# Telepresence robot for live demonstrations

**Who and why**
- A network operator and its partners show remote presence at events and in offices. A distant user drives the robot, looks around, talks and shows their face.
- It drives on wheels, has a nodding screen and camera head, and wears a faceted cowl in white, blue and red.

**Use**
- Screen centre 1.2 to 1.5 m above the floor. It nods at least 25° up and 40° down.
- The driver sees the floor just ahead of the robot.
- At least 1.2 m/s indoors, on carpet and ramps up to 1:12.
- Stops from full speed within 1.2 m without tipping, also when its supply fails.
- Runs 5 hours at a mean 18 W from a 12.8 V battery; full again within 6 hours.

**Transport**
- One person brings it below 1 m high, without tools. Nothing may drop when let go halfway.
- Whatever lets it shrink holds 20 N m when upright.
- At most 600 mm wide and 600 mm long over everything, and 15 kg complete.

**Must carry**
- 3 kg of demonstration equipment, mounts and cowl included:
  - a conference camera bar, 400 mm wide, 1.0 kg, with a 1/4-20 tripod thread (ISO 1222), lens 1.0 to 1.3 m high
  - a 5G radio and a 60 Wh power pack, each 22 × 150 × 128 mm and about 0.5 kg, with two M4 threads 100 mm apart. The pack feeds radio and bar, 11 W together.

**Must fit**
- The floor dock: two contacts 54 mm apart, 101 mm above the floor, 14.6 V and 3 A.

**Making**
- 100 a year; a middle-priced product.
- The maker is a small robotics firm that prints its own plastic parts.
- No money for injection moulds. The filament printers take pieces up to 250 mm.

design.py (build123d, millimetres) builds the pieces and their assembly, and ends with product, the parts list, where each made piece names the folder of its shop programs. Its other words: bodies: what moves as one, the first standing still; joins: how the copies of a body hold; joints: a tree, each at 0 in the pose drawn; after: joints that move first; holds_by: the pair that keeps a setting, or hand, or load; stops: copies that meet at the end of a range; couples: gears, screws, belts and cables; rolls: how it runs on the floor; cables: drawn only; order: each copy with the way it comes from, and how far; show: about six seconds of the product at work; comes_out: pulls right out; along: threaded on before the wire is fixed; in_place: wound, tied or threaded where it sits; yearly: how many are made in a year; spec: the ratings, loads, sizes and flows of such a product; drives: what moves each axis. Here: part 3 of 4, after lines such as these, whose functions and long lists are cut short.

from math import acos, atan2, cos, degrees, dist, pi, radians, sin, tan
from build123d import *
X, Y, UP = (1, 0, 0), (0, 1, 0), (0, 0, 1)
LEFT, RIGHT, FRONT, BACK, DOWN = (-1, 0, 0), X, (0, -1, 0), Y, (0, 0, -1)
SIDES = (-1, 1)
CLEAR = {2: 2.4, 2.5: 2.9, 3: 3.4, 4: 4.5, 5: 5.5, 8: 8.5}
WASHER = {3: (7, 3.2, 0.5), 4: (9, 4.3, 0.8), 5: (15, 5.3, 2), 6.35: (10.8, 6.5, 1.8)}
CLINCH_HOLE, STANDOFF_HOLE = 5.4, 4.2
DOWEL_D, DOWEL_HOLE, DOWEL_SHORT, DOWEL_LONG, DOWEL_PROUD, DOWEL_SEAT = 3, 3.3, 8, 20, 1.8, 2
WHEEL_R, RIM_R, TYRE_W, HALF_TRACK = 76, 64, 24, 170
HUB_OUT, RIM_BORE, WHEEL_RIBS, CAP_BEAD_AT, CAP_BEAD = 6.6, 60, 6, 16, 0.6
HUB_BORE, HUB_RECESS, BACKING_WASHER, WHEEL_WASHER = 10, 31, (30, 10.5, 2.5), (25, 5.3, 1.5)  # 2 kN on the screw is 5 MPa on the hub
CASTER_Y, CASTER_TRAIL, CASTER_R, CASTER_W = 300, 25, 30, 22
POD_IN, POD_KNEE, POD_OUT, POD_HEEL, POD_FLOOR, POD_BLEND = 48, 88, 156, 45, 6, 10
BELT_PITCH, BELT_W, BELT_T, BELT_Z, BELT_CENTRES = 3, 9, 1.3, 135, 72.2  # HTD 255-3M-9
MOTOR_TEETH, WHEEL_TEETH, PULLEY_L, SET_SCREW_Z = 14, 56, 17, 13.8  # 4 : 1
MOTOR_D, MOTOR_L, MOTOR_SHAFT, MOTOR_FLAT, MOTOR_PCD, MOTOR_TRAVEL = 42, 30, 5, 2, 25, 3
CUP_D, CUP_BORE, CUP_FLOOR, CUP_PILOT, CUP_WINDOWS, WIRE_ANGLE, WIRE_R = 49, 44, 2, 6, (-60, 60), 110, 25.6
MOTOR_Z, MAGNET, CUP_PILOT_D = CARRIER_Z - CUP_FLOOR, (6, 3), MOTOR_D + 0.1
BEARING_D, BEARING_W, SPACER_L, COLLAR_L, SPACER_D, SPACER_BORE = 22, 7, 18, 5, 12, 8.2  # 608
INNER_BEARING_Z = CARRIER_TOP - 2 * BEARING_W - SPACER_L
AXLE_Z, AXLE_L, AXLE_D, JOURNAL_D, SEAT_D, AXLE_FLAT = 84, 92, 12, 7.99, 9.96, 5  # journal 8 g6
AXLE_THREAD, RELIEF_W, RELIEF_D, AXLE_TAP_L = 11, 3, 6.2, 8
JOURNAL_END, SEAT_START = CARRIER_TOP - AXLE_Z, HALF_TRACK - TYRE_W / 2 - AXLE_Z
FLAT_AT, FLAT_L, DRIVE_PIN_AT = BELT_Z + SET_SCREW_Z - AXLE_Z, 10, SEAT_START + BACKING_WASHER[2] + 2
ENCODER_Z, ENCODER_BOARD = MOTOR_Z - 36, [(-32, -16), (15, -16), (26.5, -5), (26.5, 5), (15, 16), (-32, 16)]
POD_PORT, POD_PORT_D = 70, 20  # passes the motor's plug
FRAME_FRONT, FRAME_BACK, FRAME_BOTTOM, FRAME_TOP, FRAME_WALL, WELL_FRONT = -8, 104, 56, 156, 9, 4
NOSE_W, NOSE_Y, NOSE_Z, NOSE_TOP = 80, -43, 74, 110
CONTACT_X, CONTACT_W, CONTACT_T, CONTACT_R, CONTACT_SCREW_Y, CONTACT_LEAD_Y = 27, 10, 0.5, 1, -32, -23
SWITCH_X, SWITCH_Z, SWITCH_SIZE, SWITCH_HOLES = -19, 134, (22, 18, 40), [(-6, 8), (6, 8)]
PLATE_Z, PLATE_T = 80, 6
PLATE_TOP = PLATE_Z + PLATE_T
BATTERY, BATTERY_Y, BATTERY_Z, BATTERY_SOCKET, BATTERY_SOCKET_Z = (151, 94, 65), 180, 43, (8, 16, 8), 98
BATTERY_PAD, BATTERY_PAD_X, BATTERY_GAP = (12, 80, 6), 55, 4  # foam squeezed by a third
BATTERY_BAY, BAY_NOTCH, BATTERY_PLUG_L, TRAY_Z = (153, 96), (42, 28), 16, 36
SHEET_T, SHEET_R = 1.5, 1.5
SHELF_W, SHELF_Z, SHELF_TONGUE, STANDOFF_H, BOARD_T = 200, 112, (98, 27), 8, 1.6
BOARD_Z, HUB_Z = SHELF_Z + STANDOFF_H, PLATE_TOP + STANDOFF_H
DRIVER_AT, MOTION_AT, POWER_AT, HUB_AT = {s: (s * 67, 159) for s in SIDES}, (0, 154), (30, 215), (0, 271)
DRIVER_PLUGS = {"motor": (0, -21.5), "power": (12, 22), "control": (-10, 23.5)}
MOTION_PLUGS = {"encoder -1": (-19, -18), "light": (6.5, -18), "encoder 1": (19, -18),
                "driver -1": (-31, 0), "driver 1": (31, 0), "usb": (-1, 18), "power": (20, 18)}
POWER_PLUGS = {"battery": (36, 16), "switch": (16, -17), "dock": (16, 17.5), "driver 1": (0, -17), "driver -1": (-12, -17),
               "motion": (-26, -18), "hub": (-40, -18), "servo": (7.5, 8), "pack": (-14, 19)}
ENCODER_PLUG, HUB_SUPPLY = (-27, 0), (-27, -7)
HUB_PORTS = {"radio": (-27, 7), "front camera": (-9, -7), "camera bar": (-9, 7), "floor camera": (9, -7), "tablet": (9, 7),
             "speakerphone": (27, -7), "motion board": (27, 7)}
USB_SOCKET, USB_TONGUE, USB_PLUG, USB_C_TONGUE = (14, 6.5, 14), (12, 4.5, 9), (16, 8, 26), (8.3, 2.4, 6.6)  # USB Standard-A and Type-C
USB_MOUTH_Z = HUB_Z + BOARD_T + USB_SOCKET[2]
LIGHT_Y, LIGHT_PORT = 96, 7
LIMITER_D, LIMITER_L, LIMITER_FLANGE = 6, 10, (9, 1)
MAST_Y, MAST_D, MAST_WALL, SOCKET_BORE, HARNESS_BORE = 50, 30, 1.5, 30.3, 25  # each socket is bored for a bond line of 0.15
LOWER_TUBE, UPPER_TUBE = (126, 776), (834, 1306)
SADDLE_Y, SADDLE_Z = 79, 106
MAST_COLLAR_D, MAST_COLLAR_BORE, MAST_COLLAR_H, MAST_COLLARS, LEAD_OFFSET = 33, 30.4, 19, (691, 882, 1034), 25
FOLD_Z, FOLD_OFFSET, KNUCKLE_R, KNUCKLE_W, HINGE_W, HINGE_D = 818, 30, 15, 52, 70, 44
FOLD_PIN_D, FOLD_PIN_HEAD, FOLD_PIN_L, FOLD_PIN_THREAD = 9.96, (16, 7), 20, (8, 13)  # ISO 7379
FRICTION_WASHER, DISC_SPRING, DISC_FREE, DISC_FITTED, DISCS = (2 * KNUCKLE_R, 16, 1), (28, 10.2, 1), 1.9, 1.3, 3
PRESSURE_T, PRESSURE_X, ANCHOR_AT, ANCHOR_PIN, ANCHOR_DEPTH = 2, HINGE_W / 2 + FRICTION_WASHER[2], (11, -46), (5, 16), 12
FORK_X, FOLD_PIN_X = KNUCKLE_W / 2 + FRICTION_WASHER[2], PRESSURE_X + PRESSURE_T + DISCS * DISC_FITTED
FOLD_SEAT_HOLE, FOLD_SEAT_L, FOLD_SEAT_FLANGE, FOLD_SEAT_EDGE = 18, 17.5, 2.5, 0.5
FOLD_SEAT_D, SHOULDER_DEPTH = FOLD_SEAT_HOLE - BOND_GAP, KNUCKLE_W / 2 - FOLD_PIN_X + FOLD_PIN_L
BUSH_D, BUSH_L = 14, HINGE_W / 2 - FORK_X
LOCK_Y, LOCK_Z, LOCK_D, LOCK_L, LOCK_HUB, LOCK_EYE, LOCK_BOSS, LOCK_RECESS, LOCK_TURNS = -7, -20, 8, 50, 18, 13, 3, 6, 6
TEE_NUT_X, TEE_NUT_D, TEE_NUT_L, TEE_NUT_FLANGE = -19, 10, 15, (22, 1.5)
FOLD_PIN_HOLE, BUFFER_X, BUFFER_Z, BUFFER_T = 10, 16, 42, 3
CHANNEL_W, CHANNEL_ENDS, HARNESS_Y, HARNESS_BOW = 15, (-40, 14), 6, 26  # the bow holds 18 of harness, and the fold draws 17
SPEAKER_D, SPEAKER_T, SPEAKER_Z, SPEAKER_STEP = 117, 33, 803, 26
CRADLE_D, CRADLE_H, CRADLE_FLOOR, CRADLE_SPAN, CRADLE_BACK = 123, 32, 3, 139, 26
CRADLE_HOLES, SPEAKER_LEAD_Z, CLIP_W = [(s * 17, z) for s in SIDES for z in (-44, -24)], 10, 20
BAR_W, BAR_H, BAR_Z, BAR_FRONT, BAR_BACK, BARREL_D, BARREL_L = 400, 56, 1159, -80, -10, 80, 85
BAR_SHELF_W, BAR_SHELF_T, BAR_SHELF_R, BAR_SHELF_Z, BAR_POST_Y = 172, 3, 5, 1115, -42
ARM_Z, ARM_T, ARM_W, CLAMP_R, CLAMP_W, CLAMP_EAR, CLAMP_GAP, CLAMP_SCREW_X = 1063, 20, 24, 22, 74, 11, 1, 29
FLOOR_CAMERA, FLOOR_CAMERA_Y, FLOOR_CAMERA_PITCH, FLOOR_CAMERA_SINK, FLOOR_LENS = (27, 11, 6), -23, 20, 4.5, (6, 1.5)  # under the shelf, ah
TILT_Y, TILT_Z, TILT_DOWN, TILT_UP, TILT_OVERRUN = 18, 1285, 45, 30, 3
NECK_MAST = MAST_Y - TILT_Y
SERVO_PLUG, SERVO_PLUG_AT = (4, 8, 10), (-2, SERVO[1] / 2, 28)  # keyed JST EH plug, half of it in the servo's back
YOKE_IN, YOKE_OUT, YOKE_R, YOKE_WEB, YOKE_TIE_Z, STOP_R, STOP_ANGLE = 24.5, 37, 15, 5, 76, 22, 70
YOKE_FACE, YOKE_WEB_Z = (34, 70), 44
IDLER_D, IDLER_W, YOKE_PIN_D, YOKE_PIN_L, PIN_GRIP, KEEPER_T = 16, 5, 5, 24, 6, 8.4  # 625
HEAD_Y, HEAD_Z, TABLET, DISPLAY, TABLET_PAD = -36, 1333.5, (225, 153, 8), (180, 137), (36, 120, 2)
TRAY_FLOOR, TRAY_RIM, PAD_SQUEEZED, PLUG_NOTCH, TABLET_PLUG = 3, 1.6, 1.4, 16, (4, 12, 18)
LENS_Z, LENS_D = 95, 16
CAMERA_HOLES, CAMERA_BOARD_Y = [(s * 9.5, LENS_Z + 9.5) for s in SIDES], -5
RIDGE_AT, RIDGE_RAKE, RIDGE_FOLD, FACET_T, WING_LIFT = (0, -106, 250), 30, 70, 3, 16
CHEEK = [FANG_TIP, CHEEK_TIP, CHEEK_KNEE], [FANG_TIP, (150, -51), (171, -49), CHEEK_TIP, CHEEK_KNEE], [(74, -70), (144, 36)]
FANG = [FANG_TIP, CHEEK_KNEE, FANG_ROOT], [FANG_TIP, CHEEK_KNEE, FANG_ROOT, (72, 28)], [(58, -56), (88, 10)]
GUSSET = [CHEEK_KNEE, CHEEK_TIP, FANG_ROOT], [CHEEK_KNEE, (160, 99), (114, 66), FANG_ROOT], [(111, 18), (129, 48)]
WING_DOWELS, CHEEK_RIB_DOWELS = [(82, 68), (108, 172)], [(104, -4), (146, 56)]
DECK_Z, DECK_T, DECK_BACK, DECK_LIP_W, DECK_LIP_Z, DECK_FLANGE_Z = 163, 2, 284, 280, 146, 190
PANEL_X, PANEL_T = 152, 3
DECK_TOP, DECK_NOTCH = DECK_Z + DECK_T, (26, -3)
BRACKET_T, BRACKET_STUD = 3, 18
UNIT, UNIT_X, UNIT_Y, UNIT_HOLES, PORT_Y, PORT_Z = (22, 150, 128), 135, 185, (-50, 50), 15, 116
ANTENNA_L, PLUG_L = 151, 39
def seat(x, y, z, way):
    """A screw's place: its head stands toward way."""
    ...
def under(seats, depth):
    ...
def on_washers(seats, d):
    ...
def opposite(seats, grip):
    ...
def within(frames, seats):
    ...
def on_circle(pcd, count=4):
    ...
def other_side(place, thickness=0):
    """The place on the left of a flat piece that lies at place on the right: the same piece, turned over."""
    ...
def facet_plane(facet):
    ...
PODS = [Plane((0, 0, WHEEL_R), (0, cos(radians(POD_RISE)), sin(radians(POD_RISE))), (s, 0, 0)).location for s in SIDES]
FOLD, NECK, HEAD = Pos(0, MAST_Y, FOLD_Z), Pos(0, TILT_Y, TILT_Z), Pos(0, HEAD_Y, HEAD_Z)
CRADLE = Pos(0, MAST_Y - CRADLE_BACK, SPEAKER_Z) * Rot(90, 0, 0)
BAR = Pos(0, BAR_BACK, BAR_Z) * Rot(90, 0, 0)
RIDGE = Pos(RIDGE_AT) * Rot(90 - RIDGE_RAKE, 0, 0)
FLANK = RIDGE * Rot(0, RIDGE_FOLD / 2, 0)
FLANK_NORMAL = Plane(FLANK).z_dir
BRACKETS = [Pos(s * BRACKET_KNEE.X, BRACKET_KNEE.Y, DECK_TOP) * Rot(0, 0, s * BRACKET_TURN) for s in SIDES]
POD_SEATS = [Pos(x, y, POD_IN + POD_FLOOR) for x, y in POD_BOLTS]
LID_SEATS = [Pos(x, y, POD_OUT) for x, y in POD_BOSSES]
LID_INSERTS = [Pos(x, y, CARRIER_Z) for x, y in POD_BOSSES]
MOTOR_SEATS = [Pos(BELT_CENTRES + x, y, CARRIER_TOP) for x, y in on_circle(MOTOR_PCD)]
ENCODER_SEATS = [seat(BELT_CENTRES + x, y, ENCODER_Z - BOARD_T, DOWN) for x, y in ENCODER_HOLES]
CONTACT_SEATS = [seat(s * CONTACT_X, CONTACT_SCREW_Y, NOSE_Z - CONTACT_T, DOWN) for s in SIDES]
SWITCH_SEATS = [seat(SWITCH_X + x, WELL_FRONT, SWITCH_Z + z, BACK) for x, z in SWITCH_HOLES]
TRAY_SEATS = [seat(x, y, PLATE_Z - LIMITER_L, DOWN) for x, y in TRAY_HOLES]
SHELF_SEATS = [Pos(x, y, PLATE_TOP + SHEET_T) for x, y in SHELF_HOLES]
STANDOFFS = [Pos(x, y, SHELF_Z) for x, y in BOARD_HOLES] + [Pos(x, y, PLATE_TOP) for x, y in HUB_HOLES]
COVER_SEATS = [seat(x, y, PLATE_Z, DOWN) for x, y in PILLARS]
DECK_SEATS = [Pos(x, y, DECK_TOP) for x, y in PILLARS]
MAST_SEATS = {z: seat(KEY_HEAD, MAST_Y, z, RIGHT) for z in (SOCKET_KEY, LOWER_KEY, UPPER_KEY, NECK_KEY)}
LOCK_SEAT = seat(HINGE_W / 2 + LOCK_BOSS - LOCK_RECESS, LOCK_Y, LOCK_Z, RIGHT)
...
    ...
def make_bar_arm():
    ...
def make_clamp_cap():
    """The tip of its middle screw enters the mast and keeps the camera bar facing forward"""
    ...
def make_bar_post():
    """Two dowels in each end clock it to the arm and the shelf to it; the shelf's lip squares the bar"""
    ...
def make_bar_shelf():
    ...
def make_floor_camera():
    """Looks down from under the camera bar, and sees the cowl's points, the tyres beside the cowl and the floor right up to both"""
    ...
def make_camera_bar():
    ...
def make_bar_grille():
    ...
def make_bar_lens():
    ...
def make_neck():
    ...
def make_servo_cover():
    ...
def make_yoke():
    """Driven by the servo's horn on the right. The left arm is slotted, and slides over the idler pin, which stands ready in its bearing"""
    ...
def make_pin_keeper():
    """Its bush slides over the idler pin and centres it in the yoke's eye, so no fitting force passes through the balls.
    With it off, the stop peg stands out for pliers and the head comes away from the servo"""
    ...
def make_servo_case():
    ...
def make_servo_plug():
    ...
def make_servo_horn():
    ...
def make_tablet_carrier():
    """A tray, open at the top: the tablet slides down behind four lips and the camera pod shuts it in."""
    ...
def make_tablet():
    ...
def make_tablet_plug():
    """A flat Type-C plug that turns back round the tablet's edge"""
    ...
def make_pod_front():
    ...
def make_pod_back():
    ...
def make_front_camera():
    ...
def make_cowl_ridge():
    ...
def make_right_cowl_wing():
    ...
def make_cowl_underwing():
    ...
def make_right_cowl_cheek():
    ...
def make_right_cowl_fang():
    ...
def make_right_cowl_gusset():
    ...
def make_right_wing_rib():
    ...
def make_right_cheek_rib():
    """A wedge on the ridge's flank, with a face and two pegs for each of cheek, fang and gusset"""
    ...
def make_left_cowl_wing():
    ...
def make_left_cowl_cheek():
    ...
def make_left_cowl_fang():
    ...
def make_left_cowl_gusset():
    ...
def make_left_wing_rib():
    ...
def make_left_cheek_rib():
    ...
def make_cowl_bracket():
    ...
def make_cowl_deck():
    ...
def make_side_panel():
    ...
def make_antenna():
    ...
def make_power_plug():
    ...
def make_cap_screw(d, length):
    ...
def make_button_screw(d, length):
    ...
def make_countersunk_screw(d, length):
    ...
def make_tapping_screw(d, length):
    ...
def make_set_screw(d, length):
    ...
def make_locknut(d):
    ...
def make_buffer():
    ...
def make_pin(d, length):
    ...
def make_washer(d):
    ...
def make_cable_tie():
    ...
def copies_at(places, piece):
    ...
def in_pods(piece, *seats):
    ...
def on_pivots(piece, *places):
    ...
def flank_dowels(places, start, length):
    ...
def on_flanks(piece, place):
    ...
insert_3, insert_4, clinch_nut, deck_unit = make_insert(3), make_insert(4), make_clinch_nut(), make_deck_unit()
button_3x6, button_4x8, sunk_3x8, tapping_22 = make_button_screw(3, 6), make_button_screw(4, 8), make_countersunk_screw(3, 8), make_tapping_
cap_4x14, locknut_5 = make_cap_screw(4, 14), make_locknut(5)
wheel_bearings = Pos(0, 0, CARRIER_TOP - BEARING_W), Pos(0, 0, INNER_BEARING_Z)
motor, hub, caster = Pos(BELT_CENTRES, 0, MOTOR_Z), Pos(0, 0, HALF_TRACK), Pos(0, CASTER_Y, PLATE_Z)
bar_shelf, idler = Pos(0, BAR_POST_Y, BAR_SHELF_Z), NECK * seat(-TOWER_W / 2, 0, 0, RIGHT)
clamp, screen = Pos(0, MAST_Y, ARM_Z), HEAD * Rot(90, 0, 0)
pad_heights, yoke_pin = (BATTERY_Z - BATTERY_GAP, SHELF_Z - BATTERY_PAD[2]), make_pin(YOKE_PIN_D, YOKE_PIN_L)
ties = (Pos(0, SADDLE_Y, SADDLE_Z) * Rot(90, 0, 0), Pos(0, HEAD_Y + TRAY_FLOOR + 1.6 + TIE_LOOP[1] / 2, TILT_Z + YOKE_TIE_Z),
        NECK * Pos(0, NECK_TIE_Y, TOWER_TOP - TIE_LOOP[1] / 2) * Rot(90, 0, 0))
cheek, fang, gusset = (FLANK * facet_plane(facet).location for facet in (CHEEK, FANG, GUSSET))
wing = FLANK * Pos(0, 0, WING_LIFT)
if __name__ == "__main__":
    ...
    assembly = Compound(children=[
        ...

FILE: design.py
        *copies_at([Pos(s * CONTACT_X, 0) for s in SIDES], make_charging_contact()),  # Charging contact
        *copies_at(CONTACT_SEATS, button_3x6),  # Contact screw
        *copies_at(under(CONTACT_SEATS, CONTACT_T), insert_3),  # Contact insert
        Pos(SWITCH_X, FRAME_FRONT, SWITCH_Z) * make_main_switch(),  # Main switch-1
        *copies_at(SWITCH_SEATS, make_button_screw(3, 16)),  # Switch screw
        Pos(0, LIGHT_Y, FRAME_BOTTOM - 3) * make_case((75, 10, 3), 1),  # Floor light-1
        caster * make_caster_stem(),  # Caster stem-1
        caster * make_caster_fork(),  # Caster fork-1
        seat(0, CASTER_Y + CASTER_TRAIL, CASTER_R, RIGHT) * make_caster_wheel(),  # Caster wheel-1
        Pos(0, CASTER_Y, PLATE_TOP) * make_locknut(8),  # Caster nut-1
        Pos() * make_battery_tray(),  # Battery tray-1
        *copies_at(TRAY_SEATS, make_flanged_sleeve(LIMITER_D, CLEAR[4], LIMITER_L, LIMITER_FLANGE)),  # Tray sleeve
        *copies_at(TRAY_SEATS, cap_4x14),  # Tray screw
        Pos(0, BATTERY_Y, BATTERY_Z) * make_battery(),  # Battery-1
        Pos(BATTERY[0] / 2 + BATTERY_SOCKET[0], BATTERY_Y, BATTERY_SOCKET_Z) * make_battery_plug(),  # Battery plug-1
        *copies_at([Pos(s * BATTERY_PAD_X, BATTERY_Y, z) for z in pad_heights for s in SIDES], make_battery_pad()),  # Battery pad
        Pos() * make_board_shelf(),  # Board shelf-1
        *copies_at(SHELF_SEATS, make_button_screw(4, 6)),  # Shelf screw
        *copies_at(STANDOFFS, make_sleeve(STANDOFF_HOLE, 3, STANDOFF_H)),  # Standoff
        *copies_at(under(STANDOFFS, -STANDOFF_H - BOARD_T), button_3x6),  # Board screw
        *copies_at([Pos(*DRIVER_AT[s], BOARD_Z) for s in SIDES], make_driver_board()),  # Driver board
        Pos(*MOTION_AT, BOARD_Z) * make_motion_board(),  # Motion board-1
        Pos(*POWER_AT, BOARD_Z) * make_power_board(),  # Power board-1
        Pos(*HUB_AT, HUB_Z) * make_usb_hub(),  # USB hub-1
        *copies_at([Pos(*HUB_AT, USB_MOUTH_Z) * Pos(port) for port in HUB_PORTS.values()], make_usb_plug()),  # USB plug
        Pos() * make_base_cover(),  # Base cover-1
        *copies_at(COVER_SEATS, cap_4x14),  # Cover screw
        *copies_at(under(COVER_SEATS, PLATE_T), insert_4),  # Cover insert

        *in_pods(make_drive_housing(), Pos()),  # Drive housing
        *in_pods(make_washer(4), *POD_SEATS),  # Housing washer
        *in_pods(cap_4x14, *on_washers(POD_SEATS, 4)),  # Housing screw
        *in_pods(insert_4, *under(POD_SEATS, POD_FLOOR)),  # Housing insert
        *in_pods(make_drive_carrier(), Pos()),  # Drive carrier
        *in_pods(make_drive_lid(), Pos()),  # Drive lid
        *in_pods(make_countersunk_screw(3, 35), *LID_SEATS),  # Lid screw
        *in_pods(insert_3, *LID_INSERTS),  # Lid insert
        *in_pods(make_sleeve(BEARING_D, 13, BEARING_W), *wheel_bearings),  # Wheel bearing outer

        *in_pods(make_sleeve(12.5, 8, BEARING_W), *wheel_bearings),  # Wheel bearing inner
        *in_pods(make_axle(), Pos(0, 0, AXLE_Z)),  # Axle
        *in_pods(make_bearing_spacer(), Pos(0, 0, INNER_BEARING_Z + BEARING_W)),  # Bearing spacer
        *in_pods(make_axle_collar(), Pos(0, 0, INNER_BEARING_Z - COLLAR_L)),  # Axle collar
        *in_pods(make_locknut(8), seat(0, 0, INNER_BEARING_Z - COLLAR_L, DOWN)),  # Axle nut
        *in_pods(make_motor_cup(), motor),  # Motor cup
        *in_pods(make_motor_stator(), motor),  # Motor stator
        *in_pods(make_motor_rotor(), motor),  # Motor rotor
        *in_pods(make_washer(3), *MOTOR_SEATS),  # Motor washer
        *in_pods(make_button_screw(3, 12), *on_washers(MOTOR_SEATS, 3)),  # Motor screw
        *in_pods(make_pin(*MAGNET), motor * Pos(0, 0, -MOTOR_L - MAGNET[1])),  # Encoder magnet
        *in_pods(make_encoder_board(), Pos(BELT_CENTRES, 0, ENCODER_Z - BOARD_T)),  # Encoder board
        *in_pods(tapping_22, *ENCODER_SEATS),  # Encoder screw
        *in_pods(make_pulley(WHEEL_TEETH, AXLE_D, 24, 4), Pos(0, 0, BELT_Z)),  # Wheel pulley
        *in_pods(make_pulley(MOTOR_TEETH, MOTOR_SHAFT, 14, 3, flanged=True), Pos(BELT_CENTRES, 0, BELT_Z)),  # Motor pulley
        *in_pods(make_set_screw(4, 6), seat(0, AXLE_FLAT + 6, BELT_Z + SET_SCREW_Z, BACK)),  # Axle set screw
        *in_pods(make_set_screw(3, 5), seat(BELT_CENTRES, MOTOR_FLAT + 5, BELT_Z + SET_SCREW_Z, BACK)),  # Motor set screw
        *in_pods(make_belt(), Pos(0, 0, BELT_Z)),  # Belt
        *in_pods(make_sleeve(*BACKING_WASHER), Pos(0, 0, AXLE_Z + SEAT_START)),  # Backing washer
        *in_pods(make_pin(3, 20), seat(0, -10, AXLE_Z + DRIVE_PIN_AT, BACK)),  # Drive pin
        *in_pods(make_wheel(), hub),  # Wheel
        *in_pods(make_tyre(), hub),  # Tyre
        *in_pods(make_sleeve(*WHEEL_WASHER), hub * Pos(0, 0, HUB_OUT)),  # Wheel washer
        *in_pods(make_button_screw(5, 8), hub * Pos(0, 0, HUB_OUT + WHEEL_WASHER[2])),  # Wheel screw
        *in_pods(make_hub_cap(), hub * Pos(0, 0, TYRE_W / 2)),  # Hub cap

        Pos(0, MAST_Y, LOWER_TUBE[0]) * make_lower_tube(),  # Lower tube-1
        Pos(0, MAST_Y, UPPER_TUBE[0]) * make_upper_tube(),  # Upper tube-1
        *copies_at(MAST_SEATS.values(), make_button_screw(4, 10)),  # Mast screw
        *copies_at(MAST_SEATS.values(), insert_4),  # Mast insert
        *copies_at([Pos(0, MAST_Y, z) for z in MAST_COLLARS], make_mast_collar()),  # Mast collar
        FOLD * make_lower_hinge(),  # Lower hinge-1
        FOLD * make_upper_hinge(),  # Upper hinge-1
        *on_pivots(make_sleeve(BUSH_D, FOLD_PIN_HOLE + 0.02, BUSH_L), Pos(0, 0, FORK_X)),  # Fold bush
        *on_pivots(make_sleeve(*FRICTION_WASHER), Pos(0, 0, KNUCKLE_W / 2), Pos(0, 0, HINGE_W / 2)),  # Friction washer
        *copies_at([FOLD * Plane.YZ.offset(x).location for x in (-PRESSURE_X - PRESSURE_T, PRESSURE_X)], make_pressure_plate()),  # Pressure plate
        *copies_at(within([FOLD], under(ANCHOR_SEATS, ANCHOR_DEPTH)), make_pin(*ANCHOR_PIN)),  # Anchor pin
        *on_pivots(make_disc_spring(), *DISC_SEATS),  # Disc spring
        *on_pivots(make_fold_pin(), Pos(0, 0, FOLD_PIN_X)),  # Fold pin
        *copies_at(within([FOLD], KNUCKLE_SEATS), make_fold_seat()),  # Fold seat
        FOLD * LOCK_SEAT * make_lock_knob(),  # Lock knob-1
        FOLD * LOCK_INSERT * make_flanged_sleeve(TEE_NUT_D, LOCK_D, TEE_NUT_L, TEE_NUT_FLANGE),  # Lock insert-1
        FOLD * seat(BUFFER_X, FOLD_OFFSET - BUFFER_T / 2, -BUFFER_Z, FRONT) * make_buffer(),  # Fold buffer-1
        *copies_at(ties, make_cable_tie()),  # Harness tie
        CRADLE * make_speaker_cradle(),  # Speaker cradle-1
        *copies_at(within([CRADLE], CRADLE_SEATS), sunk_3x8),  # Cradle screw
        *copies_at(within([CRADLE], under(CRADLE_SEATS, CRADLE_FLOOR)), insert_3),  # Cradle insert
        CRADLE * Pos(0, 0, CRADLE_FLOOR) * make_speakerphone(),  # Speakerphone-1

        clamp * make_bar_arm(),  # Bar arm-1
        clamp * make_clamp_cap(),  # Clamp cap-1
        *copies_at(within([clamp], CLAMP_SEATS), make_cap_screw(5, 20)),  # Clamp screw
        clamp * KEY_SEAT * button_4x8,  # Key screw-1
        Pos(0, BAR_POST_Y, ARM_Z + ARM_T) * make_bar_post(),  # Bar post-1
        *copies_at(within([Pos(0, BAR_POST_Y, ARM_Z + ARM_T)], opposite(POST_SEATS, -DOWEL_PROUD)), make_pin(DOWEL_D, DOWEL_SHORT)),  # Post dowel
        bar_shelf * make_bar_shelf(),  # Bar shelf-1
        bar_shelf * make_floor_camera(),  # Floor camera-1
        *copies_at(within([bar_shelf], FLOOR_CAMERA_SEATS), make_countersunk_screw(2, 8)),  # Floor camera screw
        seat(0, BAR_POST_Y, ARM_Z, DOWN) * make_washer(6.35),  # Tripod washer-1
        seat(0, BAR_POST_Y, ARM_Z - WASHER[6.35][2], DOWN) * make_cap_screw(6.35, 63.5),  # Tripod screw-1
        BAR * make_camera_bar(),  # Camera bar-1
        *copies_at([BAR * Pos(0, 0, BAR_BACK - BAR_FRONT - 3) * Rot(0, 0, a) for a in (180, 0)], make_bar_grille()),  # Bar grille
        BAR * Pos(0, 0, BAR_BACK - BAR_FRONT + 4) * make_bar_lens(),  # Bar lens-1

        NECK * make_neck(),  # Neck-1
        NECK * make_servo_case(),  # Servo case-1
        NECK * make_servo_horn(),  # Servo horn-1
        NECK * Pos(SERVO_PLUG_AT) * make_servo_plug(),  # Servo plug-1
        *copies_at(within([NECK], SERVO_SEATS), make_cap_screw(2.5, 12)),  # Servo screw
        NECK * make_servo_cover(),  # Servo cover-1
        *copies_at(within([NECK], SERVO_COVER_SEATS), tapping_22),  # Servo cover screw
        idler * make_sleeve(IDLER_D, 9, IDLER_W),  # Idler bearing outer-1
        idler * make_sleeve(8.5, YOKE_PIN_D, IDLER_W),  # Idler bearing inner-1
        NECK * make_yoke(),  # Yoke-1
        *copies_at(within([NECK], HORN_SEATS), make_cap_screw(2, 10)),  # Horn screw
        NECK * YOKE_PINS[0] * Pos(0, 0, PIN_GRIP - YOKE_PIN_L) * yoke_pin,  # Idler pin-1
        NECK * YOKE_PINS[1] * Pos(0, 0, PIN_GRIP - YOKE_PIN_L) * yoke_pin,  # Stop peg-1
        NECK * make_pin_keeper(),  # Pin keeper-1
        NECK * KEEPER_SEAT * make_tapping_screw(2.9, 13),  # Keeper screw-1
        HEAD * make_tablet_carrier(),  # Tablet carrier-1
        *copies_at(within([HEAD], YOKE_SEATS + TAIL_SEATS), sunk_3x8),  # Head screw
        *copies_at(within([HEAD], under(YOKE_SEATS + TAIL_SEATS, TRAY_FLOOR)), insert_3),  # Head insert
        *copies_at([screen * Pos(s * 88, 0) for s in SIDES], make_tablet_pad()),  # Tablet pad
        screen * Pos(0, 0, PAD_SQUEEZED) * make_tablet(),  # Tablet-1
        screen * Pos(0, 0, PAD_SQUEEZED + TABLET[2] - 1) * make_case((*DISPLAY, 1), 0.2),  # Tablet display-1
        HEAD * Pos(TABLET[0] / 2, 0) * make_tablet_plug(),  # Tablet plug-1
        HEAD * make_pod_back(),  # Pod back-1
        HEAD * make_pod_front(),  # Pod front-1
        *copies_at(within([HEAD], SHELL_SEATS), make_tapping_screw(2.9, 13)),  # Pod screw
        HEAD * make_front_camera(),  # Front camera-1
        *copies_at(within([HEAD], CAMERA_SEATS), tapping_22),  # Front camera screw

        Pos() * make_cowl_deck(),  # Cowl deck-1
        *copies_at(DECK_SEATS, button_4x8),  # Deck screw
        *copies_at(under(DECK_SEATS, DECK_T), insert_4),  # Deck insert
        *copies_at(BRACKETS, make_cowl_bracket()),  # Cowl bracket
        *copies_at(opposite(within(BRACKETS, BRACKET_SEATS), 0), make_pin(4, 12)),  # Bracket stud
        *copies_at(opposite(within(BRACKETS, BRACKET_SEATS), BRACKET_T + DECK_T), make_locknut(4)),  # Bracket nut
        RIDGE * make_cowl_ridge(),  # Cowl ridge-1
        *copies_at(opposite(within(BRACKETS, STUD_SEATS), 0), make_pin(4, 12)),  # Ridge stud
        *copies_at(opposite(within(BRACKETS, STUD_SEATS), SHEET_T + BRACKET_T), make_locknut(4)),  # Ridge nut
        *on_flanks(make_cowl_underwing(), Pos()),  # Cowl underwing
        other_side(FLANK) * make_left_wing_rib(),  # Left wing rib-1
        FLANK * make_right_wing_rib(),  # Right wing rib-1
        *flank_dowels(WING_DOWELS, WING_LIFT + DOWEL_PROUD - DOWEL_LONG, DOWEL_LONG),  # Wing dowel
        other_side(wing) * make_left_cowl_wing(),  # Left cowl wing-1
        wing * make_right_cowl_wing(),  # Right cowl wing-1
        other_side(FLANK) * make_left_cheek_rib(),  # Left cheek rib-1
        FLANK * make_right_cheek_rib(),  # Right cheek rib-1
        *flank_dowels(CHEEK_RIB_DOWELS, -DOWEL_PROUD, DOWEL_SHORT),  # Cheek dowel
        other_side(cheek) * make_left_cowl_cheek(),  # Left cowl cheek-1
        cheek * make_right_cowl_cheek(),  # Right cowl cheek-1
        other_side(fang) * make_left_cowl_fang(),  # Left cowl fang-1
        fang * make_right_cowl_fang(),  # Right cowl fang-1
        other_side(gusset) * make_left_cowl_gusset(),  # Left cowl gusset-1
        gusset * make_right_cowl_gusset(),  # Right cowl gusset-1
        *copies_at([Plane.YZ.offset(x).location for x in (-PANEL_X - PANEL_T, PANEL_X)], make_side_panel()),  # Side panel
        *copies_at(PANEL_SEATS, button_4x8),  # Panel screw
        *copies_at(opposite(PANEL_SEATS, PANEL_T + DECK_T), clinch_nut),  # Panel nut
        Pos(-UNIT_X, UNIT_Y, DECK_TOP) * deck_unit,  # Radio-1
        seat(-UNIT_X - UNIT[0] / 2, UNIT_Y + PORT_Y, DECK_TOP + PORT_Z, LEFT) * make_antenna(),  # Antenna-1
        Pos(UNIT_X, UNIT_Y, DECK_TOP) * deck_unit,  # Power pack-1
        seat(UNIT_X + UNIT[0] / 2, UNIT_Y + PORT_Y, DECK_TOP + PORT_Z - 6, RIGHT) * make_power_plug(),  # Power plug-1
        *copies_at(UNIT_SEATS, button_4x8),  # Unit screw
    ])


# ---------------------------------------------------------------- product

WHITE, BLACK, GREY, BLUE, RED = "#ecebe8 plastic", "#161616 plastic", "#55585a plastic", "#1f66e0 plastic", "#e03636 plastic"
SHEET_ALLOY, BAR_ALLOY, STAINLESS = "aluminium 5052-H32", "aluminium 6061-T6", "stainless steel 303"
MADE = {
    ("ABS", WHITE): ["Front frame", "Spine cover", "Spine hatch", "Battery tray", "Drive housing", "Drive carrier", "Drive lid", "Wheel", "Hub cap", "Lower hinge",
                     "Upper hinge", "Speaker cradle", "Neck", "Servo cover", "Yoke", "Pin keeper", "Pod back", "Pod front", "Side panel", "Motor cup",
                     "Left cowl wing", "Right cowl wing", "Left cowl cheek", "Right cowl cheek"],
    ("PETG", WHITE): ["Tablet carrier", "Left cheek rib", "Right cheek rib"],
    ("ABS", BLACK): ["Mast socket", "Mast collar"],
    ("PETG", GREY): ["Left wing rib", "Right wing rib"],
    ("ABS", BLUE): ["Left cowl gusset", "Right cowl gusset"],
    ("ABS", RED): ["Cowl underwing", "Left cowl fang", "Right cowl fang"],
    ("PA12", WHITE): ["Base cover"],
    ("rubber NR", "black rubber"): ["Tyre"],
    ("foam", "black foam"): ["Battery pad", "Tablet pad"],
    ("mild steel S235", "zinc steel"): ["Stiffener plate"],
    ("phosphor bronze", "nickel"): ["Charging contact"],
    (STAINLESS, "stainless steel"): ["Axle", "Bearing spacer", "Axle collar", "Fold seat"],
    ("stainless steel 304", "stainless steel"): ["Pressure plate"],
    (SHEET_ALLOY, "aluminium"): ["Board shelf", "Cowl bracket"],
    (SHEET_ALLOY, "black paint"): ["Cowl deck", "Bar shelf"],
    (SHEET_ALLOY, "#1f66e0 paint"): ["Cowl ridge"],
    (BAR_ALLOY, "#161616 anodised"): ["Bar arm", "Clamp cap", "Bar post"],
    ("aluminium 6063-T6", "#8a8c8e anodised aluminium"): ["Lower tube", "Upper tube"],
    ("FR4", "green plastic"): ["Driver board", "Motion board", "Power board", "Encoder board"],
}
STANDARD = {  # wheel, motor, set, horn, housing, mast and tray screws are ordered with a nylon locking patch, as liquid thread lock cracks ABS
    "ISO10642 M2x8": ["Floor camera screw"], "ISO4762 M2x10": ["Horn screw"], "ISO4762 M2.5x12": ["Servo screw"], "ISO4762 M3x8": ["Spine screw"],
    "ISO10642 M3x35": ["Lid screw"], "ISO4762 M4x14": ["Tray screw", "Cover screw", "Housing screw"], "ISO4762 M5x20": ["Clamp screw"],
    "ISO4762 M5x35": ["Socket bolt"], "ISO7380 M3x6": ["Contact screw", "Board screw"], "ISO7380 M3x12": ["Motor screw"],
    "ISO7380 M3x16": ["Switch screw"], "ISO7380 M4x6": ["Shelf screw"], "ISO7380 M4x8": ["Deck screw", "Panel screw", "Unit screw", "Key screw"],
    "ISO7380 M5x8": ["Wheel screw"], "ISO7380 M4x10": ["Mast screw"], "ISO10642 M3x8": ["Cradle screw", "Head screw"],
    "ISO4026 M3x5": ["Motor set screw"], "ISO4026 M4x6": ["Axle set screw"],
    "TAPPING 2.2x6.5": ["Encoder screw", "Servo cover screw", "Front camera screw"], "TAPPING 2.9x13": ["Pod screw", "Keeper screw"],
    "ISO10511 M4": ["Ridge nut", "Bracket nut"], "ISO7040 M5": ["Socket nut"], "ISO7040 M8": ["Caster nut", "Axle nut"],
    "INSERT M3x6": ["Spine insert", "Contact insert", "Lid insert", "Cradle insert", "Head insert"],
    "INSERT M4x8": ["Cover insert", "Housing insert", "Deck insert", "Mast insert"],
    "CLINCH M4": ["Panel nut"], "STANDOFF M3x8": ["Standoff"], "STUD M4x12": ["Ridge stud", "Bracket stud"],
    "ISO2338 3x8": ["Post dowel", "Cheek dowel"], "ISO2338 3x20": ["Drive pin", "Wing dowel"], "ISO2338 5x16": ["Anchor pin"], "ISO2338 5x24": ["Idler pin", "Stop peg"],
    "ISO7089 M3": ["Motor washer"], "ISO7089 M4": ["Housing washer"], "FOOT 10x3": ["Fold buffer"],
    "MAGNET 6x3": ["Encoder magnet"],  # magnetised across its diameter
    "BEARING 608": ["Wheel bearing outer", "Wheel bearing inner"], "BEARING 625": ["Idler bearing outer", "Idler bearing inner"],
}
PITCH = {2: 0.4, 2.5: 0.45, 3: 0.5, 4: 0.7, 5: 0.8, 6.35: 1.27, 8: 1.25}
MOTOR = "brushless outrunner motor 42 x 30, 12 V 30 W, 0.18 N m, 0.5 N m peak, 820 rpm, with a seat for the encoder magnet"
SERVO_UNIT = "serial bus servo 12 V with magnetic encoder, 4.1 N m stall"
CASTER = "swivel caster 60 mm, ball race, M8 stem"
CAMERA_BAR = "conference camera bar 12 V 6 W, 4K camera, microphones and speaker, USB 3"
TABLET_UNIT = "tablet computer 8.9 inch, 5 V 5 W, dual-role USB-C 3 port"
RADIO = "5G radio router 12 V 5 W with antenna and USB network port"
POWER_PACK = "power pack 12 V 60 Wh with protection, thermistor, charger for 14.6 V 1.2 A, remote-on input, two outlets and plug"


def threads(seats, d, length, male=False):
    return [{"male": male, "d": d, "pitch": PITCH[d], "from": tuple(a.position), "to": tuple(b.position)} for a, b in zip(seats, under(seats, length))]


def bought(name, finish, grams, **more):
    return {"bought": name, "finish": finish, "grams": grams, **more}


pieces = {name: {"folder": name.lower().replace(" ", "_"), "material": material, "finish": finish} for (material, finish), names in MADE.items() for name in names}
pieces |= {name: {"bought": size} for size, names in STANDARD.items() for name in names}
pieces["Axle"]["threads"] = threads([Pos(0, 0, AXLE_THREAD)], 8, AXLE_THREAD, male=True) + threads([Pos(0, 0, AXLE_L)], 5, AXLE_TAP_L)
pieces["Fold seat"]["threads"] = threads([Pos(0, 0, -SHOULDER_DEPTH)], FOLD_PIN_THREAD[0], FOLD_SEAT_L - SHOULDER_DEPTH)
unit_threads = threads([seat(0, y, 0, DOWN) for y in UNIT_HOLES], 4, 8)
pieces |= {
    "Main switch": bought("rocker switch 24 V 16 A, surface mounting", BLACK, 18, threads=threads([seat(x, 0, z, BACK) for x, z in SWITCH_HOLES], 3, 6)),
    "Floor light": bought("LED strip 5 V 1 W, violet, self-adhesive", "#8a4dff plastic", 4),
    "Grommet": bought("push-in rubber grommet for a 7 mm hole, bore 4", "black rubber", 0.5, material="rubber"),
    "Tray sleeve": bought("flanged compression limiter M4 x 10", "brass", 1.5, material="brass"),
    "Caster stem": bought(CASTER, "zinc steel", 50, threads=threads([Pos(0, 0, 17)], 8, 17, male=True)),
    "Caster fork": bought(CASTER, "zinc steel", 90),
    "Caster wheel": bought(CASTER, "grey rubber", 65),
    "Battery": bought("LiFePO4 battery 12.8 V 7.5 Ah 96 Wh with protection board and thermistor", GREY, 1050),
    "Battery plug": bought("XT60 plug of the battery lead, 30 A", "#e8c020 plastic", 4),
    "USB hub": bought("powered USB 3 hub module, 5 V 3 A, 6 ports and a USB-C host port that charges the host by Power Delivery", "green plastic", 32),
    "USB plug": bought("moulded plug of a USB lead", BLACK, 5),
    "Tablet plug": bought("moulded flat 180 degree USB-C plug of the tablet's lead", WHITE, 3),
    "Motor stator": bought(MOTOR, "copper", 110, threads=threads([Pos(p) for p in on_circle(MOTOR_PCD)], 3, 5.5)),
    "Motor rotor": bought(MOTOR, "blackened steel", 70),
    "Wheel pulley": bought("timing pulley HTD 3M, 56 teeth, bore 12", "aluminium", 60, threads=threads([seat(0, 12, SET_SCREW_Z, BACK)], 4, 6)),
    "Motor pulley": bought("timing pulley HTD 3M, 14 teeth, bore 5", "aluminium", 6, threads=threads([seat(0, 7, SET_SCREW_Z, BACK)], 3, 4.5)),
    "Belt": bought("toothed belt HTD 255-3M-9, 3 mm pitch", "black rubber", 6, material="rubber"),
    "Wheel washer": bought("mudguard washer 5.3 x 25 x 1.5", "zinc steel", 5.5),
    "Backing washer": bought("large washer DIN 9021 M10", "zinc steel", 12),
    "Socket sleeve": bought("knurled compression limiter M5 x 8", "brass", 1.8, material="brass"),
    "Socket washer": bought("heavy washer DIN 7349 M5", "zinc steel", 2.4),
    "Tripod washer": bought("wedge lock washer 6.5 x 10.8", "blackened steel", 0.7),
    "Harness tie": bought("cable tie 3.6 x 100", BLACK, 0.5, material="PA6"),
    "Fold bush": bought("plain bush 10 x 14 x 8, sintered bronze", "bronze", 4, material="sintered bronze"),
    "Fold pin": bought("shoulder screw ISO 7379 10 x 20, M8, with nylon locking patch", "blackened steel", 26, threads=threads([Pos(0, 0, -FOLD_PIN_L)], *FOLD_PIN_THREAD, male=True)),
    "Friction washer": bought("friction washer 16 x 30 x 1, rigid phenolic clutch lining", "#4a4038 plastic", 1, material="phenolic laminate"),
    "Disc spring": bought(f"disc spring DIN 2093 28 x 10.2 x 1, free height {DISC_FREE}", "blackened steel", 4.2, material="spring steel"),
    "Lock insert": bought("tee nut M8 x 15, flange 22, pronged", "zinc steel", 8, threads=threads([Pos()], LOCK_D, TEE_NUT_L)),
    "Lock knob": bought("star knob screw M8 x 50", BLACK, 33, threads=threads([Pos()], LOCK_D, LOCK_L, male=True)),
    "Speakerphone": bought("USB speakerphone 5 V 2.5 W", "#0b0b0b plastic", 200),
    "Tripod screw": bought("socket cap screw 1/4-20 UNC x 2 1/2", "blackened steel", 18, threads=threads([Pos(0, 0, -38.1)], 6.35, 25.4, male=True)),
    "Camera bar": bought(CAMERA_BAR, GREY, 900, threads=threads([seat(0, BAR_SHELF_Z + BAR_SHELF_T - BAR_Z, BAR_BACK - BAR_POST_Y, FRONT)], 6.35, 8)),
    "Bar grille": bought(CAMERA_BAR, "#3d3536 fabric", 25),
    "Bar lens": bought(CAMERA_BAR, "#0b0b0b plastic", 90),
    "Servo case": bought(SERVO_UNIT, BLACK, 76, threads=threads(under(SERVO_SEATS, 8), 2.5, 5)),
    "Servo plug": bought("keyed three-pin JST EH plug of the servo lead, 3 A", WHITE, 0.3),
    "Servo horn": bought(SERVO_UNIT, "aluminium", 6, threads=threads(under(HORN_SEATS, 7), 2, 4)),
    "Tablet": bought(TABLET_UNIT, "#0b0b0b plastic", 365),
    "Tablet display": bought(TABLET_UNIT, "#5b9cf5 plastic", 60),
    "Front camera": bought("USB camera module 5 V, wide-angle lens", BLACK, 12),
    "Floor camera": bought("USB camera module 5 V, miniature, cased, wide-angle lens", BLACK, 4, threads=threads(under(FLOOR_CAMERA_SEATS, BAR_SHELF_T), 2, FLOOR_CAMERA[2])),
    "Radio": bought(RADIO, WHITE, 450, threads=unit_threads),
    "Antenna": bought(RADIO, BLACK, 25),
    "Power pack": bought(POWER_PACK, WHITE, 510, threads=unit_threads),
    "Power plug": bought(POWER_PACK, BLACK, 15),
}


def each(name, count, first=1):
    return [f"{name}-{k}" for k in range(first, first + count)]


def of_side(name, count, n):
    """The copies of the left (1) or right (2) side."""
    return each(name, count, (n - 1) * count + 1)


def named(n, *names):
    return [f"{name}-{n}" for name in names]


def joined(copies, host, how="press"):
    return [[copy, host, how] for copy in copies]


def put(copies, way=None, travel=30):
    step = {"put": [copies] if isinstance(copies, str) else copies}
    return step | {"from": tuple(way), "travel": travel} if way else step


def group(name, *steps):
    return {"group": name, "steps": list(steps)}


DRIVES = [(1, "left", -1, PODS[0]), (2, "right", 1, PODS[1])]


def drive_steps(n, side, s, pod):
    out, inward, radial = (s, 0, 0), (-s, 0, 0), Plane(pod).y_dir
    outer_bearing, inner_bearing = (named(k, "Wheel bearing outer", "Wheel bearing inner") for k in (2 * n - 1, 2 * n))
    motor_screws = of_side("Motor screw", 4, n)
    return [
        group(f"{side} drive", put(f"Drive carrier-{n}"), put(outer_bearing, out), put(f"Bearing spacer-{n}", inward, 50), put(inner_bearing, inward),
              put(f"Axle-{n}", out, 60), put(f"Axle collar-{n}", inward), put(f"Axle nut-{n}", inward),
              put(f"Motor cup-{n}", inward, 50), put(named(n, "Motor stator", "Motor rotor"), inward, 70),
              put(of_side("Motor washer", 4, n), out), put(motor_screws[:1], out),
              put(named(n, "Wheel pulley", "Motor pulley"), out, 50), put(named(n, "Axle set screw", "Motor set screw"), radial),
              {"put": [f"Belt-{n}"], "in_place": "wound"},  # an endless belt, slipped on with the motor slid in and then tensioned
              put(motor_screws[1:], out), put(f"Encoder magnet-{n}", inward), put(f"Encoder board-{n}", inward), put(of_side("Encoder screw", 2, n), inward)),
        group(f"{side} housing", put(f"Drive housing-{n}"), put(of_side("Lid insert", 4, n), out, 40)),
        put(f"@{side} housing", out, 110), put(of_side("Housing washer", 4, n), out, 120), put(of_side("Housing screw", 4, n), out, 120),
        put(f"@{side} drive", out, 80), put(f"Drive lid-{n}", out, 50), put(of_side("Lid screw", 4, n), out, 45),
        put(f"Backing washer-{n}", out), put(f"Drive pin-{n}", radial, 50),
        group(f"{side} wheel", put(f"Wheel-{n}"), put(f"Tyre-{n}", out)),
        put(f"@{side} wheel", out), put(f"Wheel washer-{n}", out), put(f"Wheel screw-{n}", out), put(f"Hub cap-{n}", out),
    ]


def facets(side, *names):
    return [f"{side.title()} cowl {name}-1" for name in names]


def flank_steps(n, side, s, _):
    normals = FLANK_NORMAL, *(Plane(FLANK * facet_plane(facet).location).z_dir for facet in (FANG, GUSSET, CHEEK))
    out, *ways = (Vector(s * normal.X, normal.Y, normal.Z) for normal in normals)
    return [group(f"{side} bracket", put(f"Cowl bracket-{n}"), put(of_side("Bracket stud", 2, n), UP, 15)),
            put(of_side("Ridge stud", 2, n), out), put(f"@{side} bracket", -out, 15), put(of_side("Ridge nut", 2, n), -out, 15),
            group(f"{side} wing", put(f"{side.title()} wing rib-1"), put(of_side("Wing dowel", 2, n), out), put(f"Cowl underwing-{n}", -out)),
            group(f"{side} cheek", put(f"{side.title()} cheek rib-1"), put(of_side("Cheek dowel", 2, n), -out)),
            put(f"@{side} wing", out), put(f"@{side} cheek", out),
            *[put(copy, way) for copy, way in zip(facets(side, "fang", "gusset", "cheek", "wing"), (*ways, out))]]


def pivot_steps(n, _, s, __):
    out = (s, 0, 0)
    return [put(f"Pressure plate-{n}", out), *[put(spring, out) for spring in of_side("Disc spring", DISCS, n)], put(f"Fold pin-{n}", out, 40)]


LOOM_Z = USB_MOUTH_Z + USB_PLUG[2] + 12


def cable(d, finish, *points):
    """Points are (place, heading) on the base, or (place, heading, body)."""
    return {"d": d, "finish": f"{finish} rubber", "through": [[p[2] if p[2:] else "base", tuple(p[0]), tuple(Vector(p[1]).normalized())] for p in points]}


def socket_at(board, plug, heading):
    return (board[0] + plug[0], board[1] + plug[1], BOARD_Z + BOARD_T + 3), heading


def from_hub(name, x):
    """Up from its plug and forward under the cover, over the boards, to the lane x."""
    plug = Vector(*HUB_AT, USB_MOUTH_Z + USB_PLUG[2]) + HUB_PORTS[name]
    return [(plug, UP), ((plug.X, plug.Y - 12, LOOM_Z), FRONT), ((x, POWER_AT[1] - 20, LOOM_Z), FRONT)]


def through_hatch(x):
    """From under the cover, up through the notch in the spine hatch."""
    return [((x, FRAME_BACK + 4, LOOM_Z), FRONT), ((x, FRAME_BACK - 8, LOOM_Z + 12), UP), ((x, FRAME_BACK - 8, DECK_TOP), UP)]


def jumper(d, finish, start, end):
    """A lead that arches from one board to the next."""
    a, b = Vector(start[0]), Vector(end[0])
    way, rise = (b - a).normalized(), Vector(0, 0, 17)
    return cable(d, finish, start, (a + way * 13 + rise, way), (b - way * 13 + rise, way), end)

def drive_cables(_, __, s, pod):
    def in_pod(place, heading):
        return (pod * Pos(place)).position, (pod * Pos(heading)).position - pod.position

    def on_cup(place, heading):
        return in_pod(Vector(place).rotate(Axis.Z, WIRE_ANGLE) + (BELT_CENTRES, 0, MOTOR_Z), Vector(heading).rotate(Axis.Z, WIRE_ANGLE))

    motor, encoder = socket_at(DRIVER_AT[s], DRIVER_PLUGS["motor"], DOWN), socket_at(MOTION_AT, MOTION_PLUGS[f"encoder {s}"], DOWN)
    plug, well = BELT_CENTRES + ENCODER_PLUG[0], POD_IN - FRAME_WALL
    return [
        *[cable(1.8, colour, on_cup((MOTOR_D / 2, -k, -3), (1, 0, -0.2)), on_cup((WIRE_R, -k, -9), DOWN), on_cup((WIRE_R, -k, ENCODER_Z - MOTOR_Z - 2), DOWN),
                in_pod((POD_PORT + k, 3, 56), DOWN), in_pod((POD_PORT + k, 3, well + 2), DOWN), ((s * (27 + k), 84, 104), BACK),
                ((s * (34 + k), 112, 126), (s * 0.6, 0.7, 1)), ((s * (56 + k), 130 - k, 139), (s, 0.7, 0)), (Vector(motor[0]) + (2 * s * k, 0, 0), DOWN))
          for k, colour in ((-2, "yellow"), (0, "blue"), (2, "green"))],
        *[cable(2, "grey", in_pod((plug, 2 * k, ENCODER_Z + 3), UP), in_pod((plug - 9, k, ENCODER_Z + 13), LEFT), in_pod((plug - 18, k, ENCODER_Z + 3), DOWN),
                in_pod((50, k - 2, 72), (1, 0, -0.3)), in_pod((POD_PORT, k - 3, 54), DOWN), in_pod((POD_PORT, k - 3, well + 2), DOWN),
                ((s * (29 + k), 84, 108), (0, 1, 0.3)), ((s * (21 + k), 124, 137), BACK), (Vector(encoder[0]) + (2 * s * k, 0, 0), DOWN)) for k in SIDES],
        jumper(3, "red", socket_at(POWER_AT, POWER_PLUGS[f"driver {s}"], UP), socket_at(DRIVER_AT[s], DRIVER_PLUGS["power"], DOWN)),
        jumper(2.5, "grey", socket_at(MOTION_AT, MOTION_PLUGS[f"driver {s}"], UP), socket_at(DRIVER_AT[s], DRIVER_PLUGS["control"], DOWN)),
        cable(2, "red" if s > 0 else "black", ((s * CONTACT_X, CONTACT_LEAD_Y, NOSE_Z), UP), ((s * CONTACT_X, CONTACT_LEAD_Y, 88), UP), ((s * 29, 4, 110), (0, 1, 0.3)),
              ((s * 32, 80, 122), (0, 1, 0.2)), ((s * 32, 135, 145), BACK), ((38, 221, 142), (1, 1.4, 0)), socket_at(POWER_AT, POWER_PLUGS["dock"], DOWN)),
    ]


def up_the_mast(tied, x, y):
    """Under the tie, through the socket's window, and up the lower tube."""
    return [((tied, 108, 128), (0, -1, -0.9)), ((tied, SADDLE_Y + 4, SADDLE_Z + 2), FRONT), ((tied, SADDLE_Y - 6, SADDLE_Z + 2), FRONT),
            *[((x, MAST_Y + y, z), UP) for z in (LOWER_TUBE[0] + 2, FOLD_Z + CHANNEL_ENDS[0])]]


def to_the_neck(lane):
    """The leads lie side by side and bow back to the fold's axis, so that they are as long folded as upright."""
    (low, high), middle, mean = CHANNEL_ENDS, sum(CHANNEL_ENDS) / 2, (HARNESS_Y + HARNESS_BOW) / 2
    bow = [(mean, (low + middle) / 2, 3.3, "base"), (HARNESS_BOW, middle, 0, "base"), (mean, (middle + high) / 2, -3.3, "base"), (HARNESS_Y, high, 0, "upper mast")]
    return [*up_the_mast(lane - 1.2, lane, HARNESS_Y), *[((lane, MAST_Y + y, FOLD_Z + z), (0, slope, 1), body) for y, z, slope, body in bow],
            ((lane, MAST_Y + HARNESS_Y, UPPER_TUBE[1]), UP, "upper mast")]


def to_the_servo(k):
    """A loop in the neck's window, long enough to draw the servo right out before it is unplugged."""
    x, y, z = Vector(SERVO_PLUG_AT) + (0, SERVO_PLUG[1] / 2, 0)
    loop = [(5, 34.5, RIGHT), (14, 34.5, RIGHT), (19.5, 29, FRONT), (14, 23.5, LEFT), (x + 5.5, 23.5, LEFT), (x, y, FRONT)]
    return [((u, TILT_Y + v, TILT_Z + z + 1 - k), way, "upper mast") for u, v, way in loop]


def to_the_head(port, lane, x):
    """Tied in the neck and on the yoke, with a loop between that gives the 30 which the head draws when it nods."""
    neck = [(NECK_MAST + HARNESS_Y, 32, UP), (26, 44, FRONT), (-10, 44, FRONT), (-21, 33, DOWN), (-32, 22, FRONT)]
    return [*from_hub(port, lane), ((lane, 140, LOOM_Z), FRONT), *to_the_neck(lane), *[((x, TILT_Y + y, TILT_Z + z), way, "upper mast") for y, z, way in neck],
            *[in_head(x, TRAY_FLOOR + YOKE_WEB + 2.5, TILT_Z + z - HEAD_Z, UP) for z in (YOKE_FACE[0], YOKE_TIE_Z + 2)]]


def in_head(x, y, z, heading):
    return (x, HEAD_Y + y, HEAD_Z + z), heading, "head"


def behind_the_mast(x, back):
    """Up the back of the mast in the collars' clips, round the end of the fold's axis, and past the bar's clamp."""
    y = MAST_Y + LEAD_OFFSET + back
    return [((x, y, 300), UP), ((x, y, MAST_COLLARS[0] + MAST_COLLAR_H), UP), ((x - FOLD_PIN_X - 15, MAST_Y + FOLD_OFFSET + back, FOLD_Z - 2), UP),
            ((x, y, MAST_COLLARS[1]), UP, "upper mast"), ((x, y, MAST_COLLARS[2] + MAST_COLLAR_H), UP, "upper mast"),
            ((30, 80 + back, 1080 - x), (1, -0.3, 0.3), "upper mast")]


def to_the_bar(x, back=0):
    return [*behind_the_mast(x, back), ((84, 24, 1112 - x), (1, -0.6, 1), "upper mast"), ((108 + 3 * x, BAR_BACK, BAR_Z - 14), FRONT, "upper mast")]


def to_the_floor_camera(x, back):
    """With the bar's leads as far as the shelf, and forward under it."""
    z = BAR_SHELF_Z - FLOOR_CAMERA[2] / 2
    return [*behind_the_mast(x, back), ((68, 36, 1098), (0.4, -1, 0.5), "upper mast"), ((62, BAR_BACK - 10, z), (-0.5, -1, 0), "upper mast"),
            ((FLOOR_CAMERA[0] / 2, BAR_POST_Y + FLOOR_CAMERA_Y, z), LEFT, "upper mast")]


UNIT_IN, PLUG_END = UNIT_X - UNIT[0] / 2, Vector(UNIT_X + UNIT[0] / 2 + PLUG_L, UNIT_Y + PORT_Y, DECK_TOP + PORT_Z - 6)
cables = [
    *[lead for drive in DRIVES for lead in drive_cables(*drive)],
    cable(4, "red", ((BATTERY[0] / 2 + BATTERY_SOCKET[0] + BATTERY_PLUG_L, BATTERY_Y, BATTERY_SOCKET_Z), RIGHT), ((112, BATTERY_Y, 111), UP),
          ((113, 193, 124), BACK), ((113, 206, 111), DOWN), ((111, 219, 98), BACK), ((107, 232, 111), UP), ((103, 232, 129), (-0.3, 0, 1)), ((80, 231, 142), LEFT),
          socket_at(POWER_AT, POWER_PLUGS["battery"], DOWN)),  # its loop lets the battery down far enough to be unplugged
    cable(4, "red", ((SWITCH_X, -17, SWITCH_Z), DOWN), ((SWITCH_X, -17, 120), DOWN), ((-24, 0, 104), (-0.4, 1, 0)), ((-27, 50, 120), (0, 1, 0.4)),
          ((-16, 135, 141), (0.7, 1, 0)), ((34, 188, 142), (1, 0.8, -0.1)), socket_at(POWER_AT, POWER_PLUGS["switch"], DOWN)),
    cable(2, "white", ((0, LIGHT_Y, FRAME_BOTTOM), UP), ((0, LIGHT_Y, PLATE_TOP + 6), UP), ((5, 126, 136), BACK), socket_at(MOTION_AT, MOTION_PLUGS["light"], DOWN)),
    jumper(3, "red", socket_at(POWER_AT, POWER_PLUGS["motion"], UP), socket_at(MOTION_AT, MOTION_PLUGS["power"], DOWN)),
    cable(3, "red", socket_at(POWER_AT, POWER_PLUGS["hub"], UP), ((-16, 209, 141), (-0.4, 1, 0)), ((-27, 248, 138), (0, 1, -0.3)),
          (Vector(*HUB_AT, HUB_Z + BOARD_T + 7) + HUB_SUPPLY, DOWN)),
    cable(3, "black", *from_hub("motion board", 12), socket_at(MOTION_AT, MOTION_PLUGS["usb"], DOWN)),
    cable(3, "black", *from_hub("speakerphone", 8), ((8, 140, LOOM_Z), FRONT), *up_the_mast(7, 0, 2), ((0, MAST_Y + 2, SPEAKER_Z), UP),
          *[((0, MAST_Y - y, SPEAKER_Z + SPEAKER_LEAD_Z), FRONT) for y in (8, CRADLE_BACK + CRADLE_FLOOR)]),
    *[cable(1.5, colour, socket_at((POWER_AT[0] + k, POWER_AT[1]), POWER_PLUGS["servo"], UP), ((30 + k, 211, 144), (-0.5, -1, 0)), ((k - 5, 140, 144), FRONT),
            *to_the_neck(0.8 * k - 4.8), *to_the_servo(k)) for k, colour in ((-2, "black"), (0, "red"), (2, "white"))],
    cable(3.5, "black", *to_the_head("tablet", 4.7, 4.7), in_head(17, 8, 42, RIGHT), in_head(50, 6, 21, (1, 0, -1.2)),
          in_head(TABLET[0] / 2 - TABLET_PLUG[2], 6, 0, RIGHT)),
    cable(2.5, "black", *to_the_head("front camera", -1.1, -3), in_head(-4, 11, 44, UP), in_head(-4, 11, LENS_Z - 14, UP),
          in_head(-4, CAMERA_BOARD_Y + BOARD_T, LENS_Z, FRONT)),
    cable(2.5, "black", *from_hub("floor camera", 1.5), *through_hatch(2), *to_the_floor_camera(1.7, -1.3)),
    cable(4, "black", *from_hub("camera bar", -6), *through_hatch(-2), *to_the_bar(-1.3)),
    cable(2.5, "black", ((UNIT_IN, 125, 200), LEFT), *to_the_bar(1.7, 1.3)),
    cable(3, "black", *from_hub("radio", -12), *through_hatch(-6), ((-22, 100, 179), (-1, 0.3, 0)), ((-UNIT_IN, 122, 179), LEFT)),
    cable(3, "red", socket_at(POWER_AT, POWER_PLUGS["pack"], UP), ((16, 218, LOOM_Z), FRONT), *through_hatch(6), ((22, 100, 179), (1, 0.3, 0)), ((UNIT_IN, 122, 179), RIGHT)),
    cable(3, "red", (PLUG_END, RIGHT), (PLUG_END + (16, 2, 14), UP), (PLUG_END + (0, 8, 28), (-1, 0.4, 0)), ((140, 268, 270), (-0.3, 0.2, -1)),
          ((90, 266, DECK_TOP + 4), LEFT), ((-60, 266, DECK_TOP + 4), LEFT), ((-UNIT_IN, 245, DECK_TOP + 16), LEFT)),
]

product = {
    "name": "Telepresence avatar robot",
    "yearly": 100,
    "pieces": pieces,
    "bodies": {
        "base": ["Front frame-1"],
        **{f"{side} wheel": named(n, "Axle", "Bearing spacer", "Axle collar", "Axle nut", "Wheel pulley", "Axle set screw", "Drive pin", "Wheel", "Tyre",
                                  "Backing washer", "Wheel washer", "Wheel screw", "Hub cap") + of_side("Wheel bearing inner", 2, n) for n, side, *_ in DRIVES},
        **{f"{side} rotor": named(n, "Motor rotor", "Motor pulley", "Motor set screw", "Encoder magnet") for n, side, *_ in DRIVES},
        "caster fork": ["Caster fork-1"],
        "caster wheel": ["Caster wheel-1"],
        "lock": ["Lock knob-1"],
        "upper mast": named(1, "Upper hinge", "Upper tube", "Bar arm", "Clamp cap", "Key screw", "Bar post", "Bar shelf", "Tripod screw",
                            "Tripod washer", "Camera bar", "Bar lens", "Floor camera", "Neck", "Servo case", "Servo plug", "Servo cover", "Idler bearing outer")
        + each("Mast screw", 2, 3) + each("Mast insert", 2, 3) + each("Mast collar", 2, 2) + each("Clamp screw", 2) + each("Bar grille", 2)
        + each("Servo screw", 4) + each("Servo cover screw", 2) + each("Fold bush", 2) + each("Friction washer", 4) + each("Post dowel", 4)
        + each("Floor camera screw", 2) + ["Harness tie-3"],
        "head": named(1, "Yoke", "Servo horn", "Idler bearing inner", "Idler pin", "Stop peg", "Tablet carrier", "Tablet", "Tablet display", "Pod back",
                      "Pod front", "Front camera", "Pin keeper", "Keeper screw", "Tablet plug") + ["Harness tie-2"]
        + each("Horn screw", 8) + each("Head screw", 6) + each("Head insert", 6) + each("Tablet pad", 2) + each("Pod screw", 2)
        + each("Front camera screw", 2),
    },
    "joins": [
        # Inserts and socket sleeves are knurled and melted in; standoffs, studs and the deck's nuts are self-clinching; plugs are gripped by their contacts: press
        # Pads, light and buffer come with their own adhesive tape: glue
        *joined(each("Spine insert", 4) + each("Contact insert", 2) + each("Housing insert", 8) + each("Socket sleeve", 4, 5), "Front frame-1"),
        *joined(each("Socket sleeve", 4), "Mast socket-1"),
        *joined(each("Cover insert", 4) + each("Deck insert", 4), "Base cover-1"),
        *joined(each("Standoff", 20), "Board shelf-1"),
        *joined(each("USB plug", len(HUB_PORTS)), "USB hub-1"), ["Tablet plug-1", "Tablet-1", "press"], ["Battery plug-1", "Battery-1", "press"],
        ["Servo plug-1", "Servo case-1", "press"], ["Grommet-1", "Stiffener plate-1", "press"], ["Floor light-1", "Front frame-1", "glue"],
        *joined(each("Battery pad", 2), "Battery tray-1", "glue"), *joined(each("Battery pad", 2, 3), "Board shelf-1", "glue"),
        *[join for n, side, *_ in DRIVES for join in (
            *joined(of_side("Lid insert", 4, n), f"Drive housing-{n}"),
            *joined(of_side("Wheel bearing outer", 2, n), f"Drive carrier-{n}"),
            [f"Encoder magnet-{n}", f"Motor rotor-{n}", "glue"], [f"Tyre-{n}", f"Wheel-{n}", "glue"], [f"Hub cap-{n}", f"Wheel-{n}", "snap"],
            *joined([f"Cowl underwing-{n}", f"{side.title()} cheek rib-1"], "Cowl ridge-1", "glue"),
            *joined([f"Cowl underwing-{n}", *facets(side, "wing")], f"{side.title()} wing rib-1", "glue"),
            *joined(facets(side, "cheek", "fang", "gusset"), f"{side.title()} cheek rib-1", "glue"),
            *joined(of_side("Wing dowel", 2, n), f"{side.title()} wing rib-1", "glue"), *joined(of_side("Cheek dowel", 2, n), f"{side.title()} cheek rib-1", "glue"),
            *joined(of_side("Bracket stud", 2, n), f"Cowl bracket-{n}"),
            [f"Fold seat-{n}", "Lower hinge-1", "glue"], *joined(of_side("Friction washer", 2, n), "Upper hinge-1", "glue"))],
        *joined(["Mast socket-1", "Lower hinge-1"], "Lower tube-1", "glue"), *joined(["Upper hinge-1", "Neck-1"], "Upper tube-1", "glue"),  # toughened acrylic
        *[[f"Mast insert-{n}", host, "press"] for n, host in enumerate(named(1, "Mast socket", "Lower hinge", "Upper hinge", "Neck"), 1)],
        ["Mast collar-1", "Lower tube-1", "glue"], *joined(each("Mast collar", 2, 2), "Upper tube-1", "glue"),
        *joined(each("Anchor pin", 2) + each("Cradle insert", 4) + ["Lock insert-1"], "Lower hinge-1"),
        *joined(each("Fold bush", 2), "Upper hinge-1"), *joined(each("Post dowel", 4), "Bar post-1"),
        ["Speakerphone-1", "Speaker cradle-1", "snap"], ["Clamp cap-1", "Upper tube-1", "clamp"],  # cap and arm clamp the tube between them
